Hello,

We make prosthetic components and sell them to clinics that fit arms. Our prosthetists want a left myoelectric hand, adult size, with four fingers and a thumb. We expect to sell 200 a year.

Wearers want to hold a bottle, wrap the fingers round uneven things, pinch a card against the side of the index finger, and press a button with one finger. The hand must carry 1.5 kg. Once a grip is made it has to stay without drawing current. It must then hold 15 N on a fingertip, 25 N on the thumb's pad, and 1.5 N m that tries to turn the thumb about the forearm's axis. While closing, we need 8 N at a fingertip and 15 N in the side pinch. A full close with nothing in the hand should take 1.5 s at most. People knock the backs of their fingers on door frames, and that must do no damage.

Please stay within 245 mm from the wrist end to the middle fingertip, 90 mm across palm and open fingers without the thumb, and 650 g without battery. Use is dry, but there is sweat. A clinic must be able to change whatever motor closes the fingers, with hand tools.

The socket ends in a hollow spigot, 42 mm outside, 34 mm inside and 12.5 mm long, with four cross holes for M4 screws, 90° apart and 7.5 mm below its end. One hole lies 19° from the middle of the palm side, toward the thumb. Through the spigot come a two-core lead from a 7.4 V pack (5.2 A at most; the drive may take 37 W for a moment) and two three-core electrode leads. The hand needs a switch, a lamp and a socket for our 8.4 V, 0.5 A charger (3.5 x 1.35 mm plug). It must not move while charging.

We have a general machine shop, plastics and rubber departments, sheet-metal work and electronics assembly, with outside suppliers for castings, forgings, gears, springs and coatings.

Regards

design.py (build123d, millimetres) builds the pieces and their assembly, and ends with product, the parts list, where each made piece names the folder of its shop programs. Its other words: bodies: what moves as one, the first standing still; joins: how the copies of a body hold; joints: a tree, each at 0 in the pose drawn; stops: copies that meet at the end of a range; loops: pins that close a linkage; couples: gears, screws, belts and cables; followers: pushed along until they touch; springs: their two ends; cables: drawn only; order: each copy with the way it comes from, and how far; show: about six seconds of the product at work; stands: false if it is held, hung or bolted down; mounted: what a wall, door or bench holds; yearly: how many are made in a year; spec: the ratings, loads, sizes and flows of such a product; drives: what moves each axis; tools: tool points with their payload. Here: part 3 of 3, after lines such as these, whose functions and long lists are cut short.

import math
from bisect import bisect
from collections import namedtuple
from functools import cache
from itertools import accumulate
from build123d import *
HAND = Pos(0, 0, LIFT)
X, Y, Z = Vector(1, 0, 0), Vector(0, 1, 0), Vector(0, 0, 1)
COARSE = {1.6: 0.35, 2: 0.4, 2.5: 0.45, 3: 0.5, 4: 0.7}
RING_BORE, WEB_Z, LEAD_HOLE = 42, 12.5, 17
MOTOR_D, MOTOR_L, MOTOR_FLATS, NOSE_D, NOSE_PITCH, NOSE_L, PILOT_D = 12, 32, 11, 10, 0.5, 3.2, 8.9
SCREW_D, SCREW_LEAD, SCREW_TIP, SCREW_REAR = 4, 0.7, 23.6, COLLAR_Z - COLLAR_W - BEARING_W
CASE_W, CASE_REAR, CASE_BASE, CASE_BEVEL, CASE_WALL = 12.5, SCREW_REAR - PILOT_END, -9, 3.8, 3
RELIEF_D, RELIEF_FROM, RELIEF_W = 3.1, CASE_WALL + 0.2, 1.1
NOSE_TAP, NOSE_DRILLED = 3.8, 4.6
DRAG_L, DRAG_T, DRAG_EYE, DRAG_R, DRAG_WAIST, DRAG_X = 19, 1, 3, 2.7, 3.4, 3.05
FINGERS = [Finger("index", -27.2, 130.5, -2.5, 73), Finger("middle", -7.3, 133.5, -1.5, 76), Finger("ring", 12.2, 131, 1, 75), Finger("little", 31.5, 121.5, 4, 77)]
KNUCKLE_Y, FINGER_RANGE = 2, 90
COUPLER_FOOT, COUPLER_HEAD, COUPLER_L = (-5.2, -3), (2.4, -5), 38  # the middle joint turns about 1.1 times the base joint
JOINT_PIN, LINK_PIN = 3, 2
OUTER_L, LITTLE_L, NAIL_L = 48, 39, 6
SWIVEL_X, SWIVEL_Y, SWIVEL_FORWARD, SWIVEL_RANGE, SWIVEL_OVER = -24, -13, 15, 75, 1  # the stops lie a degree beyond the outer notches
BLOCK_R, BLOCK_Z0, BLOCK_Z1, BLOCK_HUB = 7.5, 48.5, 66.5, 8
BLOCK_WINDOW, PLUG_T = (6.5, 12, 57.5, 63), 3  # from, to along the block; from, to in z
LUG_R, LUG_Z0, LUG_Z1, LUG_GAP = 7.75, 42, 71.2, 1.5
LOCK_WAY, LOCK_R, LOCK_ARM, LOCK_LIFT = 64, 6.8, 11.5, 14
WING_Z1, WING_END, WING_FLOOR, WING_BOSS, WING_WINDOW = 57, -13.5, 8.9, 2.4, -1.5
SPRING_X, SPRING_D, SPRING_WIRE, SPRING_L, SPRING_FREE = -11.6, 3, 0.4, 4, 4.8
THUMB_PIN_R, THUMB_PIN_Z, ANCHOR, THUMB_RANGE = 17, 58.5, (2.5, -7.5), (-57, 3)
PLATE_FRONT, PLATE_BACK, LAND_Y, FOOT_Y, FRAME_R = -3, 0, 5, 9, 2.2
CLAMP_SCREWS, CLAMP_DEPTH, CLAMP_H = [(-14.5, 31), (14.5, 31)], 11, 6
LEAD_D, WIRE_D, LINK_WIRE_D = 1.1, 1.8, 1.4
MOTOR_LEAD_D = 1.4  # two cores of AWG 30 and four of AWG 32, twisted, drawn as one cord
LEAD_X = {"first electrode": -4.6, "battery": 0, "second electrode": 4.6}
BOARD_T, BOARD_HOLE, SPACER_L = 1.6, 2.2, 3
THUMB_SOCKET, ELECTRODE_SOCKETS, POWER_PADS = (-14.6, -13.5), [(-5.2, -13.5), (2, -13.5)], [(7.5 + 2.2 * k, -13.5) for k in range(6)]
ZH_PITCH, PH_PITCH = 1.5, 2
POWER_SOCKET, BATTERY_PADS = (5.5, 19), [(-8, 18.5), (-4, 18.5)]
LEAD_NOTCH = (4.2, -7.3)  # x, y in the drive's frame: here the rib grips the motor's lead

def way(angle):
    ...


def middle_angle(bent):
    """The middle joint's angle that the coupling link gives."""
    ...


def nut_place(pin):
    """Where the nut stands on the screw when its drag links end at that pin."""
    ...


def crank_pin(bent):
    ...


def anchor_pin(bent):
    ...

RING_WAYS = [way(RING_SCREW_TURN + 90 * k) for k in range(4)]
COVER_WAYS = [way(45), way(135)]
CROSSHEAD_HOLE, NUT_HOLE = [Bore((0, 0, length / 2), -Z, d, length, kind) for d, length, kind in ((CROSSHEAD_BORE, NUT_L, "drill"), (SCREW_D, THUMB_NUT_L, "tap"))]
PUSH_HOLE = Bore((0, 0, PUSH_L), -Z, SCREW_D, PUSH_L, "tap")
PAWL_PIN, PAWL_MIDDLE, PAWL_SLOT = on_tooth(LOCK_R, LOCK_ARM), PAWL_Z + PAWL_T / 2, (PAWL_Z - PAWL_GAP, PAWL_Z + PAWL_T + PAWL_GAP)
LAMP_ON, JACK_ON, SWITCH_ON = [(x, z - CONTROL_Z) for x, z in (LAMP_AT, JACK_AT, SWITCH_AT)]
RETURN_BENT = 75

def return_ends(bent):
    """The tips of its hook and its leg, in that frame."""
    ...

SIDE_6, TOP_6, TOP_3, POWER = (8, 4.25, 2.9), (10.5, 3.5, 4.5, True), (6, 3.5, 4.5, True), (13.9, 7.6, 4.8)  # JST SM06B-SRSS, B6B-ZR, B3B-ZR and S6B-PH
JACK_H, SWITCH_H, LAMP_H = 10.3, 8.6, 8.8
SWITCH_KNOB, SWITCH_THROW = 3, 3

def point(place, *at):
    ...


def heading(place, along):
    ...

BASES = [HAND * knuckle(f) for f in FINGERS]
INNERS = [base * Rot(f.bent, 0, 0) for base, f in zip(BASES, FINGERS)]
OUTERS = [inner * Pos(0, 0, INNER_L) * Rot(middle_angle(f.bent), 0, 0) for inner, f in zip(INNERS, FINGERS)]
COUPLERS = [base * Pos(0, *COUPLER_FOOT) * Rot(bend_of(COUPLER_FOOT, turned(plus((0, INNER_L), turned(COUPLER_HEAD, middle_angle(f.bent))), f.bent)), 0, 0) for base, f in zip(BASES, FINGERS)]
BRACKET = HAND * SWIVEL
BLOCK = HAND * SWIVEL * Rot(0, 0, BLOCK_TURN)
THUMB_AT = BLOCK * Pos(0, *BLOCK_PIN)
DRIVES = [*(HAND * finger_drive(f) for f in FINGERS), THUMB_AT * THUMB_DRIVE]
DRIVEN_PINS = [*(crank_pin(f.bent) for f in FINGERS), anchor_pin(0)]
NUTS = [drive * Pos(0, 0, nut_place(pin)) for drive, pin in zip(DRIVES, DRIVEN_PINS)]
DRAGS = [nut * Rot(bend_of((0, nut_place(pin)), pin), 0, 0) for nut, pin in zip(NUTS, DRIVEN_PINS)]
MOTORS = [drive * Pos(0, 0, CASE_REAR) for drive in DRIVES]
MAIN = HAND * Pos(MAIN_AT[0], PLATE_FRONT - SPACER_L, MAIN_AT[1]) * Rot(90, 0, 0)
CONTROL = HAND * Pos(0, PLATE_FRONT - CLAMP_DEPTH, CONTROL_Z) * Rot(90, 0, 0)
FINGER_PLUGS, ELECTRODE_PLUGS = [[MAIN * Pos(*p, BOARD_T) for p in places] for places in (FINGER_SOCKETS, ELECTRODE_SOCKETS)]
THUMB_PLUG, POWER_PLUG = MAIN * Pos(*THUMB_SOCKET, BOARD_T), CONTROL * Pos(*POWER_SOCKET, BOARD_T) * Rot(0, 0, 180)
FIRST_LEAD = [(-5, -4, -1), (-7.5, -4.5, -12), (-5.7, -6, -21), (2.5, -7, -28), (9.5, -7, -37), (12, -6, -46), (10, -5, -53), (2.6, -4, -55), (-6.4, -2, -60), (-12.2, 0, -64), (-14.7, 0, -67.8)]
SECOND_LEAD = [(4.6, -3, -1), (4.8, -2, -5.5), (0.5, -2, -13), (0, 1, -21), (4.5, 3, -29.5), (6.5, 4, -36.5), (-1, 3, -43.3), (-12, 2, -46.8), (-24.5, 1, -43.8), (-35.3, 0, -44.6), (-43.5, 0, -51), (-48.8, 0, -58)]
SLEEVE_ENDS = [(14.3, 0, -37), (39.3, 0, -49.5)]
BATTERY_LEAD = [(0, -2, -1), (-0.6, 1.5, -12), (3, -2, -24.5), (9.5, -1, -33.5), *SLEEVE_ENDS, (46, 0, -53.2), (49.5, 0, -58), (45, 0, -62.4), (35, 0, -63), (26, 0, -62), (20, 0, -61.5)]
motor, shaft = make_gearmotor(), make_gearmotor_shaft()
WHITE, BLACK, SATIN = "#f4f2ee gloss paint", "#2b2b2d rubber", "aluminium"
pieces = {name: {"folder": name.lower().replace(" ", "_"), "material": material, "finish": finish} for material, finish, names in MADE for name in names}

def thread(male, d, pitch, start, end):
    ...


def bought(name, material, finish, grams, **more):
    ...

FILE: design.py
pieces["Lead screw"]["threads"] = [thread(True, SCREW_D, SCREW_LEAD, (0, 0, SCREW_TIP), (0, 0, RELIEF_FROM + RELIEF_W))]
for nut, hole in (("Trunnion nut", NUT_HOLE), ("Push nut", PUSH_HOLE)):
    pieces[nut]["threads"] = [thread(False, SCREW_D, SCREW_LEAD, hole.at, Vector(hole.at) + hole.way * hole.depth)]
for case in ("Knuckle housing", "Thumb carrier"):
    pieces[case]["threads"] = [thread(False, NOSE_D, NOSE_PITCH, (0, 0, CASE_REAR), (0, 0, CASE_REAR + NOSE_TAP))]
for digit, ratio in (("Finger", 21), ("Thumb", 26)):
    unit = f"coreless DC motor 12 x 32, 7.4 V 1 A, 17000 rpm, with planetary gearhead {ratio}:1 and two-channel Hall encoder"
    pieces[f"{digit} gearmotor"] = bought(unit, "steel", "nickel", 18, threads=[thread(True, NOSE_D, NOSE_PITCH, (0, 0, 0), (0, 0, NOSE_L))])
    pieces[f"{digit} gearmotor shaft"] = bought(unit, "steel", "steel", 0.5)
pieces |= {name: {"bought": size, "finish": "stainless steel"} for name, size in {
    "Foot screw": "ISO7045 M3x12", "Frame screw": "ISO7045 M2.5x8", "Bracket screw": "ISO7045 M2.5x16", "Cover screw": "ISO7045 M2x16", "Board screw": "ISO7045 M2x8", "Thumb pin screw": "ISO7045 M1.6x4",
    "Shell screw": "ISO7045 M1.6x4", "Post screw": "TAPPING 2.2x9.5", "Nail screw": "TAPPING 2.2x6.5", "Locating pin": "ISO2338 2x10"}.items()}
pieces |= {name: bought(f"dowel pin {d} x {length}, {'ISO 8734 m6' if d == JOINT_PIN else 'oversize p6'}, hardened stainless", "stainless steel 420", "stainless steel", grams)
           for name, d, length, grams in (("Joint pin", 3, 12, 0.65), ("Crank pin", 2, 12, 0.3), ("Link pin", 2, 8, 0.2), ("Anchor pin", 2, 16, 0.4), ("Pawl pin", 2, 10, 0.25))}
pieces |= {f"Thrust bearing {race} race": bought("thrust ball bearing F4-9M, 4 x 9 x 4", "bearing steel 100Cr6", "steel", grams) for race, grams in (("housing", 0.5), ("shaft", 0.7))}
pieces |= {"Ring screw": bought("truss head screw M4x8, cross recess", "stainless steel 304", "chrome", 1.2, threads=[thread(True, 4, COARSE[4], (0, 0, 0), (0, 0, -8))]),
           "Thrust washer": bought("vulcanised fibre washer 5.3 x 12 x 0.6", "phenolic laminate", "#b8202a plastic", 0.1),
           "Shim washer": bought("shim washer DIN 988 5 x 10 x 0.5", "stainless steel 304", "stainless steel", 0.2),
           "Wave spring": bought("wave spring 6.6 x 8.8, two turns, 1.1 high when free, 14 N/mm", "stainless spring steel 301", "stainless steel", 0.05),
           "Buffer": bought("polyurethane washer 4.4 x 6 x 1, 90 Shore A", "TPU", "#d8a030 rubber", 0.02),
           "Spring drum": bought("nylon spacer for M4, 4.3 x 7 x 6", "PA6", "white plastic", 0.2),
           "Lead grommet": bought("membrane grommet 6.2 x 2.8", "rubber NBR", BLACK, 0.1), "Lead liner": bought("nylon sleeve 2.2 x 3.1 x 12", "PA6", "white plastic", 0.1),
           "Thumb pin washer": bought("flat washer 1.7 x 4 x 0.3", "stainless steel 304", "stainless steel", 0.02),
           "Board spacer": bought("spacer tube 2.2 x 4 x 3", "brass C360", "nickel", 0.2),
           "Indicator": bought("LED 3 mm green on a 3.5 mm spacer", "acrylic", "#b8a898 plastic", 0.2),
           "Charging jack": bought("upright DC jack 3.5 x 1.35 with break contact, 12 V 2 A", "PBT-GF30", "black plastic", 1),
           "Power switch": bought("slide switch SPDT, 12 V 0.5 A", "PBT-GF30", "#3a3632 plastic", 0.8), "Power switch slider": bought("slide switch SPDT, 12 V 0.5 A", "PBT-GF30", "black plastic", 0.1),
           "Electrode plug": bought("three-pole cable plug with boot", "PA6", "white plastic", 0.8), "Electrode receptacle": bought("three-pole cable receptacle with boot", "PA6", "white plastic", 0.8),
           "Battery plug": bought("two-pole latching cable plug, 2.5 pitch, 8 A (Nano-Fit)", "PA6", "white plastic", 0.3), "Lead sleeve": bought("heat-shrink sleeve 4 x 28", "PVC", "white plastic", 0.1)}
for use, kind, grams in (("Finger motor", "JST SH six-pole side-entry, 1 A", 0.1), ("Thumb motor", "JST ZH six-pole top-entry, 1 A", 0.15), ("Signal", "JST ZH three-pole top-entry, 1 A", 0.1), ("Power", "JST PH six-pole side-entry, 2 A a contact", 0.4)):
    pieces |= {f"{use} {half}": bought(f"connector {kind}", "PA6", "#ece6d4 plastic", grams) for half in ("socket", "plug")}


def copies(name, *numbers):
    return [f"{name}-{n}" for n in numbers]


def put(what, along=None, travel=30, **more):
    return {"put": [what] if isinstance(what, str) else what, **({"from": tuple(along), "travel": travel} if along is not None else {}), **more}


def group(name, *steps):
    return {"group": name, "steps": list(steps)}


def moves(place, *steps):
    return [heading(place, Vector(step)) for step in steps]


def hinge(name, on, moved, place, along=X, **more):
    return {"name": name, "type": "hinge", "on": on, "moves": moved, "at": point(place, 0, 0, 0), "axis": heading(place, along), **more}


# Screws that go into metal, and the motors' noses, take removable threadlocker; lead screws and pins run in grease.
# "glue" is retaining compound round locating pins and link bushes, epoxy under shells and liner, and contact cement under rubber.
bodies, joins, joints, loops, couples, drives, stops, followers, springs, order = {"palm": ["Frame-1"]}, [], [], [], [], [], [], [], [], []


def add_drive(k, name, case, on, pushed, ends):
    """Motor, screw, nut and drag links of digit k; they are built into its case. A finger's links hang on a crosshead, the thumb's on its nut."""
    drive, links, sleeve, screw, bush, buffer = DRIVES[k - 1], copies("Drag link", 2 * k - 1, 2 * k), f"Drag sleeve-{k}", f"Lead screw-{k}", f"Screw bush-{k}", f"Buffer-{k}"
    motor, nut, head = (f"Finger gearmotor-{k}", f"Push nut-{k}", f"Crosshead-{k}") if k < 5 else ("Thumb gearmotor-1", "Trunnion nut-1", "Trunnion nut-1")
    rear, front = [[f"Thrust bearing {race} race-{n}" for race in ("housing", "shaft")] for n in (2 * k - 1, 2 * k)]
    shaft, here, x, z = motor.replace("-", " shaft-"), nut_place(DRIVEN_PINS[k - 1]), Vector(heading(drive, X)), Vector(heading(drive, Z))
    travel = {"type": "slide", "on": on, "at": point(NUTS[k - 1], 0, 0, 0), "axis": tuple(z), "range": [nut_place(pin) - here for pin in ends]}
    bodies[on] += [case, motor, bush, f"Wave spring-{k}", rear[0], front[0]]
    bodies.update({f"{name} screw": [screw, shaft, rear[1], front[1]], f"{name} nut": [nut, buffer], f"{name} drag links": [*links, sleeve]})
    joints.extend([{"name": f"{name} nut", "moves": f"{name} nut", **travel}, hinge(f"{name} screw", on, f"{name} screw", drive, Z)])
    if head != nut:
        bodies[f"{name} crosshead"] = [head]
        bodies[f"{name} drag links"].append(f"Spring drum-{k}")
        joints.append({**travel, "name": f"{name} fold", "on": f"{name} nut", "moves": f"{name} crosshead", "range": [0, travel["range"][1]]})
        followers.append({"joint": f"{name} fold", "between": [head, nut], "toward": -1})
    joints.append(hinge(f"{name} drag links", f"{name} crosshead" if head != nut else f"{name} nut", f"{name} drag links", NUTS[k - 1]))
    loops.append({"between": [f"{name} drag links", pushed], "at": point(DRAGS[k - 1], 0, 0, DRAG_L), "axis": tuple(x)})
    # The motor turns the screw, and the screw moves the nut, never the other way round
    couples.append({"follows": f"{name} screw", "drive": f"{name} nut", "ratio": -360 / SCREW_LEAD, "between": [screw, nut]})
    joins.extend([[bush, case, "press"], [buffer, nut, "glue"], *([link, sleeve, "press"] for link in links)])
    order.extend([group(f"{name} spindle", put(screw), put(front, z), put(rear, -z, 10)),
                  group(f"{name} nut", put(nut), put(buffer, -z, 5)),
                  group(f"{name} links", put(links[0]), put([head if head != nut else f"@{name} nut", sleeve], -x, 10), *[put(f"{piece}-{k}", -x, 10) for piece in ("Spring drum", "Return spring")] * (head != nut), put(links[1], -x, 10))])
    # The screw, turned by its slot, draws the nut in
    return [put(case), put(bush, -z, 20), put(f"Wave spring-{k}", -z, 20), put(f"@{name} spindle", -z, 45), *[put(f"@{name} nut", z, 40)] * (head != nut), put(f"@{name} links", z, 40)], [motor, shaft]

for k, (f, base, inner, outer, coupler) in enumerate(zip(FINGERS, BASES, INNERS, OUTERS, COUPLERS), 1):
    name, x = f.name, Vector(heading(base, X))
    shell, pad = (f"Outer finger shell-{k}", f"Fingertip pad-{k}") if k < 4 else ("Little finger shell-1", "Little fingertip pad-1")
    link, core, housing, halves = f"Inner finger link-{k}", f"Fingertip core-{k}", f"Knuckle housing-{k}", [f"Inner finger shell {side}-{k}" for side in ("right", "left")]
    bushes, screws = copies("Joint bush", *range(4 * k - 3, 4 * k + 1)), copies("Shell screw", *range(4 * k - 3, 4 * k + 1))
    (base_pin, middle_pin), (foot_pin, head_pin), eyes = [copies(piece, 2 * k - 1, 2 * k) for piece in ("Joint pin", "Link pin", "Link bush")]
    bodies.update({f"{name} inner": [link, *halves, *bushes, *screws, f"Crank pin-{k}", f"Inner finger pad-{k}"], f"{name} outer": [core, shell, pad, middle_pin, head_pin], f"{name} coupler": [f"Coupling link-{k}", *eyes]})
    joints += [hinge(f"{name} base", "palm", f"{name} inner", base, range=[-f.bent, FINGER_RANGE - f.bent]),
               hinge(f"{name} middle", f"{name} inner", f"{name} outer", outer, range=[middle_angle(end) - middle_angle(f.bent) for end in (0, FINGER_RANGE)]),
               hinge(f"{name} coupler", "palm", f"{name} coupler", coupler)]
    loops.append({"between": [f"{name} coupler", f"{name} outer"], "at": point(coupler, 0, 0, COUPLER_L), "axis": tuple(x)})
    first_steps, motor = add_drive(k, name, housing, "palm", f"{name} inner", [crank_pin(0), crank_pin(FINGER_RANGE)])
    # 2.2 mN m rated and 4.2 at the 1 A limit, x 21 x 0.8, screw 33%: 109 and 209 N on an arm of 6.1 to 8.5 mm, less the return spring's 23 to 29 N mm at the knuckle; the speed is without load.
    # The screw locks itself, so there is no brake.
    drives.append({"joint": f"{name} base", "by": motor, "rated": 0.6, "peak": 1.1, "speed": 70})
    stops.append({"joint": f"{name} base", "at": -f.bent, "between": [link, housing]})
    springs.append({"copy": f"Return spring-{k}", **{end: [f"{name} {body}", point(inner, *at)] for end, body, at in zip(("from", "to"), ("drag links", "inner"), return_ends(RETURN_BENT))}})
    joins += [*([bush, link, "press"] for bush in bushes), *([eye, f"Coupling link-{k}", "glue"] for eye in eyes), [f"Crank pin-{k}", link, "press"], [base_pin, housing, "press"], [foot_pin, housing, "press"],
              [middle_pin, core, "press"], [head_pin, core, "press"], [shell, core, "glue"], [pad, shell, "glue"], *([f"Inner finger pad-{k}", half, "glue"] for half in halves)]
    order += [group(f"{name} coupler", put(f"Coupling link-{k}"), put(eyes, x, 6)),
              group(f"{name} link", put(link), *(put(bushes[n::2], path=moves(inner, (side * 2, 0, 0), (0, -15, 0))) for n, side in enumerate((-1, 1)))),
              group(f"{name} tip", put(shell), put(pad, heading(outer, -Y), 10)),
              group(f"{name} finger", *first_steps, put(motor, heading(base, -Z), 15), put(f"@{name} coupler", heading(coupler, Z), 15), put(foot_pin, x, 15), put(f"@{name} link", heading(inner, Y), 25),
                    put([base_pin, f"Crank pin-{k}"], x, 15), put(core, heading(inner, Z), 20), put([middle_pin, head_pin], x, 15), put(halves[0], x, 15), put(halves[1], -x, 15), put(screws[:2], x, 10), put(screws[2:], -x, 10),
                    put(f"Inner finger pad-{k}", heading(inner, -Y), 6))]

THUMB_X = Vector(heading(THUMB_AT, X))
bodies.update({"swivel block": ["Swivel block-1", "Anchor pin-1", "Lead grommet-1", *copies("Swivel bush", 1, 2), *copies("Joint bush", 17, 18), *copies("Window plug", 1, 2)], "pawl": ["Lock pawl-1"], "switch slider": ["Power switch slider-1"],
               "thumb": ["Thumb shell-1", "Thumb cover-1", "Thumb tip pad-1", "Thumb middle pad-1", "Thumb pin-1", "Thumb pin washer-1", "Thumb pin screw-1", "Nail screw-1", *copies("Shell screw", 17, 18)]})
SWIVEL_ENDS = [-SWIVEL_OVER, SWIVEL_RANGE + SWIVEL_OVER]
# The pawl holds 1.5 N m either way: 220 N on its tooth, 45 MPa on the notch's flank, 160 MPa in the hollow of its hook.
# The hook (30 HRC, yield 750 MPa) bears 7 N m and the lands between the notches 6.8: a knock of 87 N on the side of the open thumb's pad
joints += [hinge("thumb swivel", "palm", "swivel block", BLOCK * Pos(0, 0, PAWL_MIDDLE), Z, range=SWIVEL_ENDS, after={"thumb flexion": -40, "swivel lock": LOCK_LIFT}, holds_by=["Lock pawl-1", "Swivel block-1"]),
           hinge("thumb flexion", "swivel block", "thumb", THUMB_AT, range=THUMB_RANGE),
           hinge("swivel lock", "palm", "pawl", BRACKET * Pos(*PAWL_PIN, PAWL_MIDDLE), Z, range=[0, LOCK_LIFT]),
           {"name": "power switch", "type": "slide", "on": "palm", "moves": "switch slider", "at": point(CONTROL, *SWITCH_ON, BOARD_T + SWITCH_H), "axis": (1, 0, 0), "range": [0, SWITCH_THROW], "holds_by": ["Power switch slider-1", "Power switch-1"]}]
springs.append({"copy": "Pawl spring-1", "from": ["palm", point(BRACKET, SPRING_X, WING_FLOOR, PAWL_MIDDLE)], "to": ["pawl", point(BRACKET, SPRING_X, WING_FLOOR + SPRING_L, PAWL_MIDDLE)]})
first_steps, motor = add_drive(5, "thumb", "Thumb carrier-1", "thumb", "swivel block", [anchor_pin(end) for end in THUMB_RANGE])
# The same motor x 26 x 0.8, screw 33%: 135 and 259 N, less 13% lost on the roof and the pins, on an arm of 6.7 mm or more
drives.append({"joint": "thumb flexion", "by": motor, "rated": 0.78, "peak": 1.45, "speed": 58})
stops += [{"joint": "thumb swivel", "at": end, "between": ["Swivel block-1", "Swivel bracket-1"]} for end in SWIVEL_ENDS]
stops += [{"joint": "swivel lock", "at": end, "between": ["Lock pawl-1", piece]} for end, piece in ((0, "Swivel block-1"), (LOCK_LIFT, "Swivel bracket-1"))]
stops += [{"joint": "power switch", "at": end, "between": ["Power switch slider-1", "Power switch-1"]} for end in (0, SWITCH_THROW)]

joins += [*([plug, "Swivel block-1", "glue"] for plug in copies("Window plug", 1, 2)), ["Lead liner-1", "Swivel pivot-1", "glue"], ["Lead grip-1", "Lead clamp-1", "glue"]]
MAIN_SOCKETS = [*copies("Finger motor socket", 1, 2, 3, 4), "Thumb motor socket-1", *copies("Signal socket", 1, 2)]
CONTROLS = ["Power socket-1", "Indicator-1", "Charging jack-1", "Power switch-1"]
joins += [*([part, "Swivel block-1", "press"] for part in bodies["swivel block"][2:-2]), *([pivot, "Swivel bracket-1", "press"] for pivot in copies("Swivel pivot", 1, 2)), ["Anchor pin-1", "Swivel block-1", "press"], ["Pawl pin-1", "Swivel bracket-1", "press"],
          *([f"Locating pin-{n}", "Frame-1" if n < 3 else "Swivel bracket-1", "glue"] for n in range(1, 5)), ["Palm pad-1", "Palm shell-1", "glue"], ["Thumb tip pad-1", "Thumb shell-1", "glue"], ["Thumb middle pad-1", "Thumb shell-1", "glue"],
          *([part, "Main board-1", "solder"] for part in MAIN_SOCKETS), *([part, "Control board-1", "solder"] for part in CONTROLS)]


def mated(sockets):
    return [[socket, socket.replace("socket", "plug")] for socket in sockets]


order += [
    group("block", put("Swivel block-1"), put("Swivel bush-1", -Z, 8), put("Swivel bush-2", Z, 8), put("Lead grommet-1", heading(BLOCK, Y), 25), *(put(f"Joint bush-{n}", path=moves(THUMB_AT, (side * 2, 0, 0), (0, 15, 0))) for n, side in ((17, -1), (18, 1)))),
    group("swivel", put("Swivel bracket-1"), put(copies("Locating pin", 3, 4), Y, 10), put("@block", -Y, 25), put(["Thrust washer-1", "Shim washer-1"], -Y, 20), put("Swivel pivot-1", -Z, 12), put("Lead liner-1", -Z, 15), put("Swivel pivot-2", Z, 12),
          put("Pawl spring-1", Y, 10), put("Lock pawl-1", path=[tuple(way(LOCK_WAY) * 1.8), (0, 15, 0)]), put("Pawl pin-1", Z, 25)),
    group("thumb drive", *first_steps),
    group("thumb", put("Thumb shell-1"), put(["Thumb tip pad-1", "Thumb middle pad-1"], heading(THUMB_AT, -Y), 20), put("@thumb drive", path=moves(DRIVES[4], (0, 0, -13), (0, 3, -2), (0, 4, -9), (0, 25, -20))), put(motor, path=moves(DRIVES[4], (0, 0, -7.5), (0, 25, 0)))),
    group("main board", put("Main board-1"), *(put(pair, -Y, 10) for pair in mated(MAIN_SOCKETS))),
    group("control board", put("Control board-1"), put(*mated(CONTROLS[:1]), -Y, 10), put(CONTROLS[1:3], -Y, 15), put(["Power switch-1", "Power switch slider-1"], -Y, 15)),
    group("clamp", put("Lead clamp-1"), put("Lead grip-1", Y, 8)),
    group("palm", put("Palm shell-1"), put("Palm pad-1", -Y, 20)),
    put("Frame-1"), put(copies("Locating pin", 1, 2), -Z, 10), put("Wrist flange-1", -Z, 10), put("Wrist ring-1", -Z, 10), put(copies("Foot screw", 1, 2, 3, 4), -Z, 30),
    put("@swivel", -Y, 20), put(copies("Bracket screw", 1, 2), Y, 25),
    *(step for k, f in enumerate(FINGERS, 1) for step in (put(f"@{f.name} finger", path=[(0, 6, 0), heading(BASES[k - 1], Z * 110)]), put(copies("Frame screw", 2 * k - 1, 2 * k), -Y, 60))),
    # The plugs hang on their leads, and go into their sockets once the boards are screwed down
    put(copies("Board spacer", 1, 2, 3), -Y, 10), put("@main board", -Y, 25), put(copies("Board screw", 1, 2, 3), -Y, 20),
    put("@clamp", -Y, 30), put("@control board", -Y, 25), put(copies("Cover screw", 7, 8), -Y, 25),
    # The thumb goes on while the palm is open: its lead is led through the block's window and down the liner, and is pinned and plugged in
    put("@thumb", heading(THUMB_AT, Y), 30), put("Anchor pin-1", THUMB_X, 25), put("Thumb pin-1", -THUMB_X, 30), put("Thumb pin washer-1", THUMB_X, 10), put("Thumb pin screw-1", THUMB_X, 10),
    *(put(f"Window plug-{n}", path=moves(THUMB_AT, (side * (PLUG_T + 0.2), 0, 0), (0, -4, 0), (side * 5, 0, 0))) for n, side in ((1, 1), (2, -1))),
    put("Thumb cover-1", heading(THUMB_AT, Y), 20), *(put(f"Shell screw-{n}", heading(DRIVES[4], w), 10) for n, w in zip((17, 18), COVER_WAYS)), put("Nail screw-1", heading(THUMB_AT, Y), 15),
    put("@palm", path=[(0, -8, 0), (1.4, -4, 0), (1.6, -4, -4.5), (0, -55, 0)]), put(copies("Cover screw", 1, 2), -Y, 50), put(copies("Post screw", 1, 2), Y, 20),
    put("Back cover-1", Y, 40), put(copies("Cover screw", 3, 4, 5, 6), Y, 25),
    # A dead drive is freed with the back cover off: its motor unscrews in place, and the lead screw is turned by its slot
    *(put(f"@{f.name} tip", heading(outer, Z), 20) for f, outer in zip(FINGERS, OUTERS)),
    *(put(f"Ring screw-{n}", w, 12) for n, w in enumerate(RING_WAYS, 1)),
    # These come fitted to their leads, which are laid before the clamp; the thumb's lead is pinned into its plug after it is threaded
    put(["Lead sleeve-1", "Electrode plug-1", "Electrode receptacle-1", "Battery plug-1"], -Y, 20),
]


def stop_at(body, place, at, along):
    return [body, point(place, *at), heading(place, Vector(along).normalized())]


def cable(d, finish, *stations):
    return {"d": d, "finish": finish, "through": list(stations)}


def hanging(lead, aside):
    """One core of a lead below the ring, beside the lead's middle line."""
    points = [Vector(p) for p in lead]
    ways = [-Z, *((b - a).normalized() for a, b in zip(points, points[2:])), (points[-1] - points[-2]).normalized()]
    ways = [(Vector(SLEEVE_ENDS[1]) - Vector(SLEEVE_ENDS[0])).normalized() if p in SLEEVE_ENDS else w for p, w in zip(lead, ways)]
    return [stop_at("palm", HAND, p + w.cross(Y).normalized() * aside, w) for p, w in zip(points, ways)]


def clamped(x, d):
    """Down the frame's face, under the clamp and through the flange."""
    return [stop_at("palm", HAND, (x, PLATE_FRONT - d / 2, z), -Z) for z in (CLAMP_SCREWS[0][1] + CLAMP_H / 2, WEB_Z)]


# Rails: the socket's two-cell battery gives 7.4 V, 5.2 A at most, through the red and black lead (AWG 20) to the control board: 7 A fuse, and a MOSFET that the slide switch opens to cut all drives.
# The jack takes the hand's own wall charger (8.4 V, 0.5 A, constant current and voltage) through a resettable fuse and a MOSFET that shuts out anything above 8.8 V.
# A plug in the jack opens its contact and with it the main MOSFET, so drives and electrodes are dead while the battery charges.
# From there 7.4 V, 5.2 A goes by the power plug (three contacts a pole) to the main board, where one regulator gives 3.3 V, 20 mA to the controller, and a second 3.3 V, 0.1 A to the encoders.
# The second limits its own current and heat, so a pinched encoder lead doesn't stop the controller.
# Index and middle motor: dual bridge U3; ring and little: U4; thumb: U5; each is chopped at 1 A, and reached by a six-core lead that also carries both channels of its encoder.
# The controller reads each motor's current. At switch-on it finds zero by running each nut, at a third of its speed, back onto its buffer, until the current rises to 0.3 A. The battery has its own protection.
# The electrodes take 7.4 V, 10 mA by the grey three-core leads, and return their signal to two inputs of the controller. There are no brakes and no fan.
cables = []
MOTOR_WAYS = [[((-18, 10.1, 42.3), X), ((-12, 10.1, 42.3), X), ((-6.5, 4.6, 41), (0, -1, -0.2)), ((-5.5, -3.5, 41.5), (0.2, -1, 0.5))], [((-0.5, 0, 41.5), (0.6, -1, 0))], [((9.5, -1, 39), (0.35, -1, 0))], [((26, 3.5, 33.6), -Y)]]
for motor, plug, stations in zip(MOTORS, FINGER_PLUGS, MOTOR_WAYS):
    cables.append(cable(MOTOR_LEAD_D, "black rubber", stop_at("palm", motor, (0, 0, -MOTOR_L), -Z), *(stop_at("palm", HAND, *station) for station in stations), stop_at("palm", plug, (0, -SIDE_6[1] / 2 - 1.5, SIDE_6[2] / 2), Y)))
# Between the rib's notch and the grommet the thumb's lead lies in an S, 49 mm long; the wide open thumb takes 45
THUMB_LOOP = [((0.6, 2, 30.4), (1, 0, -0.15)), ((5.5, 1.9, 25.5), -Z), ((1, 0.8, 20), (-1, -0.25, -0.35)), ((-3.2, -0.8, 13.5), (0, -0.25, -1))]
cables.append(cable(MOTOR_LEAD_D, "red rubber", stop_at("thumb", MOTORS[4], (0, 0, -MOTOR_L), -Z), stop_at("thumb", MOTORS[4], (LEAD_NOTCH[0] / 2, LEAD_NOTCH[1] / 2, -MOTOR_L - math.hypot(*LEAD_NOTCH) / 2), (*LEAD_NOTCH, 0)),
                    stop_at("thumb", MOTORS[4], (*LEAD_NOTCH, -MOTOR_L), Z), stop_at("thumb", DRIVES[4], (*LEAD_NOTCH, CASE_REAR + 3), Z), *(stop_at("thumb", THUMB_AT, *station) for station in THUMB_LOOP),
                    stop_at("swivel block", BLOCK, (0, BLOCK_WINDOW[0] - 0.35, THUMB_PIN_Z), (0, -1, -0.2)),
                    stop_at("swivel block", BLOCK, (0, 0, BLOCK_Z0 + 4), -Z), stop_at("palm", BRACKET, (0, 0, LUG_Z0 - 1), -Z),
                    stop_at("palm", HAND, (-19, -11.5, 36), X), stop_at("palm", HAND, (-9, -12.5, 41), (0.6, -0.2, 1)), stop_at("palm", HAND, (-3.5, -17, 52), (0.2, -0.2, 1)),
                    stop_at("palm", THUMB_PLUG, (0, -4.8, TOP_6[2] + 6.3), Y), stop_at("palm", THUMB_PLUG, (0, 0, TOP_6[2] + 1.5), -Z)))
for plug, lead, x in zip(ELECTRODE_PLUGS, (FIRST_LEAD, SECOND_LEAD), (LEAD_X["first electrode"], LEAD_X["second electrode"])):
    cables += [cable(LEAD_D, "#b9b6ab rubber", stop_at("palm", plug, (k * ZH_PITCH, 0, TOP_3[2] + 1.5), Z), stop_at("palm", plug, (k * LEAD_D, -4.3, TOP_3[2] + 5.8), -Y), stop_at("palm", HAND, (x + k * LEAD_D + 3, -12.3, 47), (-0.4, 0.5, -1)),
                     *clamped(x + k * LEAD_D, LEAD_D), *hanging(lead, k * LEAD_D)) for k in (-1, 0, 1)]
for finish, side, pad in zip(("black rubber", "red rubber"), (-1, 1), BATTERY_PADS):
    cables.append(cable(WIRE_D, finish, stop_at("palm", CONTROL, (*pad, 0), (0, 0.4, -1)), *clamped(side * WIRE_D / 2, WIRE_D), *hanging(BATTERY_LEAD, side * WIRE_D / 2)))
for k, (x, y) in enumerate(POWER_PADS):
    cables.append(cable(LINK_WIRE_D, "black rubber" if k < 3 else "red rubber", stop_at("palm", POWER_PLUG, ((2.5 - k) * PH_PITCH, -POWER[1] / 2 - 1.5, POWER[2] / 2), -Y),
                        stop_at("palm", MAIN, (x - 5, y - 6, BOARD_T + 8.5), (0.9, 1, -0.1)), stop_at("palm", MAIN, (x, y, BOARD_T), -Z)))


def grip(share, thumb):
    """All fingers at a share of their travel, and the thumb's flexion."""
    return {**{f"{f.name} base": share * FINGER_RANGE - f.bent for f in FINGERS}, "thumb flexion": thumb}


def swivelled(to):
    """The pawl is pressed, the thumb swung, and the pawl let go."""
    return [{"move": {"swivel lock": LOCK_LIFT}, "seconds": 0.15}, {"move": {"thumb swivel": to}, "seconds": 0.6}, {"move": {"swivel lock": 0}, "seconds": 0.15}]


product = {
    "name": "Five-finger myoelectric prosthetic hand, left",
    "yearly": 200,
    "pieces": pieces, "bodies": bodies, "joins": joins, "joints": joints, "loops": loops, "couples": couples, "drives": drives, "stops": stops,
    "followers": followers, "springs": springs, "cables": cables, "order": order,
    # 1.5 kg in the hand: all of it on the four fingertips, or half of it on the thumb
    "tools": [*({"on": pad, "at": point(outer, 0, -6.5, length - 9), "payload_kg": 1.5 / 4} for pad, outer, length in zip([*copies("Fingertip pad", 1, 2, 3), "Little fingertip pad-1"], OUTERS, [OUTER_L] * 3 + [LITTLE_L])),
              {"on": "Thumb tip pad-1", "at": point(THUMB_AT, 0, -4.5, 77), "payload_kg": 1.5 / 2}],
    "show": [{"move": {"power switch": SWITCH_THROW}, "seconds": 0.2}, {"move": grip(0, -50), "seconds": 1.2}, *swivelled(SWIVEL_RANGE), {"move": grip(0.45, -32), "seconds": 0.7}, {"move": grip(0.1, -50), "seconds": 0.5},
             *swivelled(0), {"move": grip(1, -50), "seconds": 1.2}, {"move": {**{f"{f.name} base": 0 for f in FINGERS}, "thumb flexion": 0}, "seconds": 0.9}],
    "stands": False, "mounted": ["Wrist ring-1"],
    # The loads are those that the locked digits hold
    "spec": {"grams": 500, "volts": 7.4, "watts": 37,
             "loads": [{"on": "Fingertip pad-2", "newtons": 15, "way": heading(OUTERS[1], Y), "at": point(OUTERS[1], 0, -6.5, OUTER_L - 9)},
                       {"on": "Thumb tip pad-1", "newtons": 25, "way": heading(THUMB_AT, Y), "at": point(THUMB_AT, 0, -4.5, 77)}, {"joint": "thumb swivel", "newton_metres": 1.5}]},
}
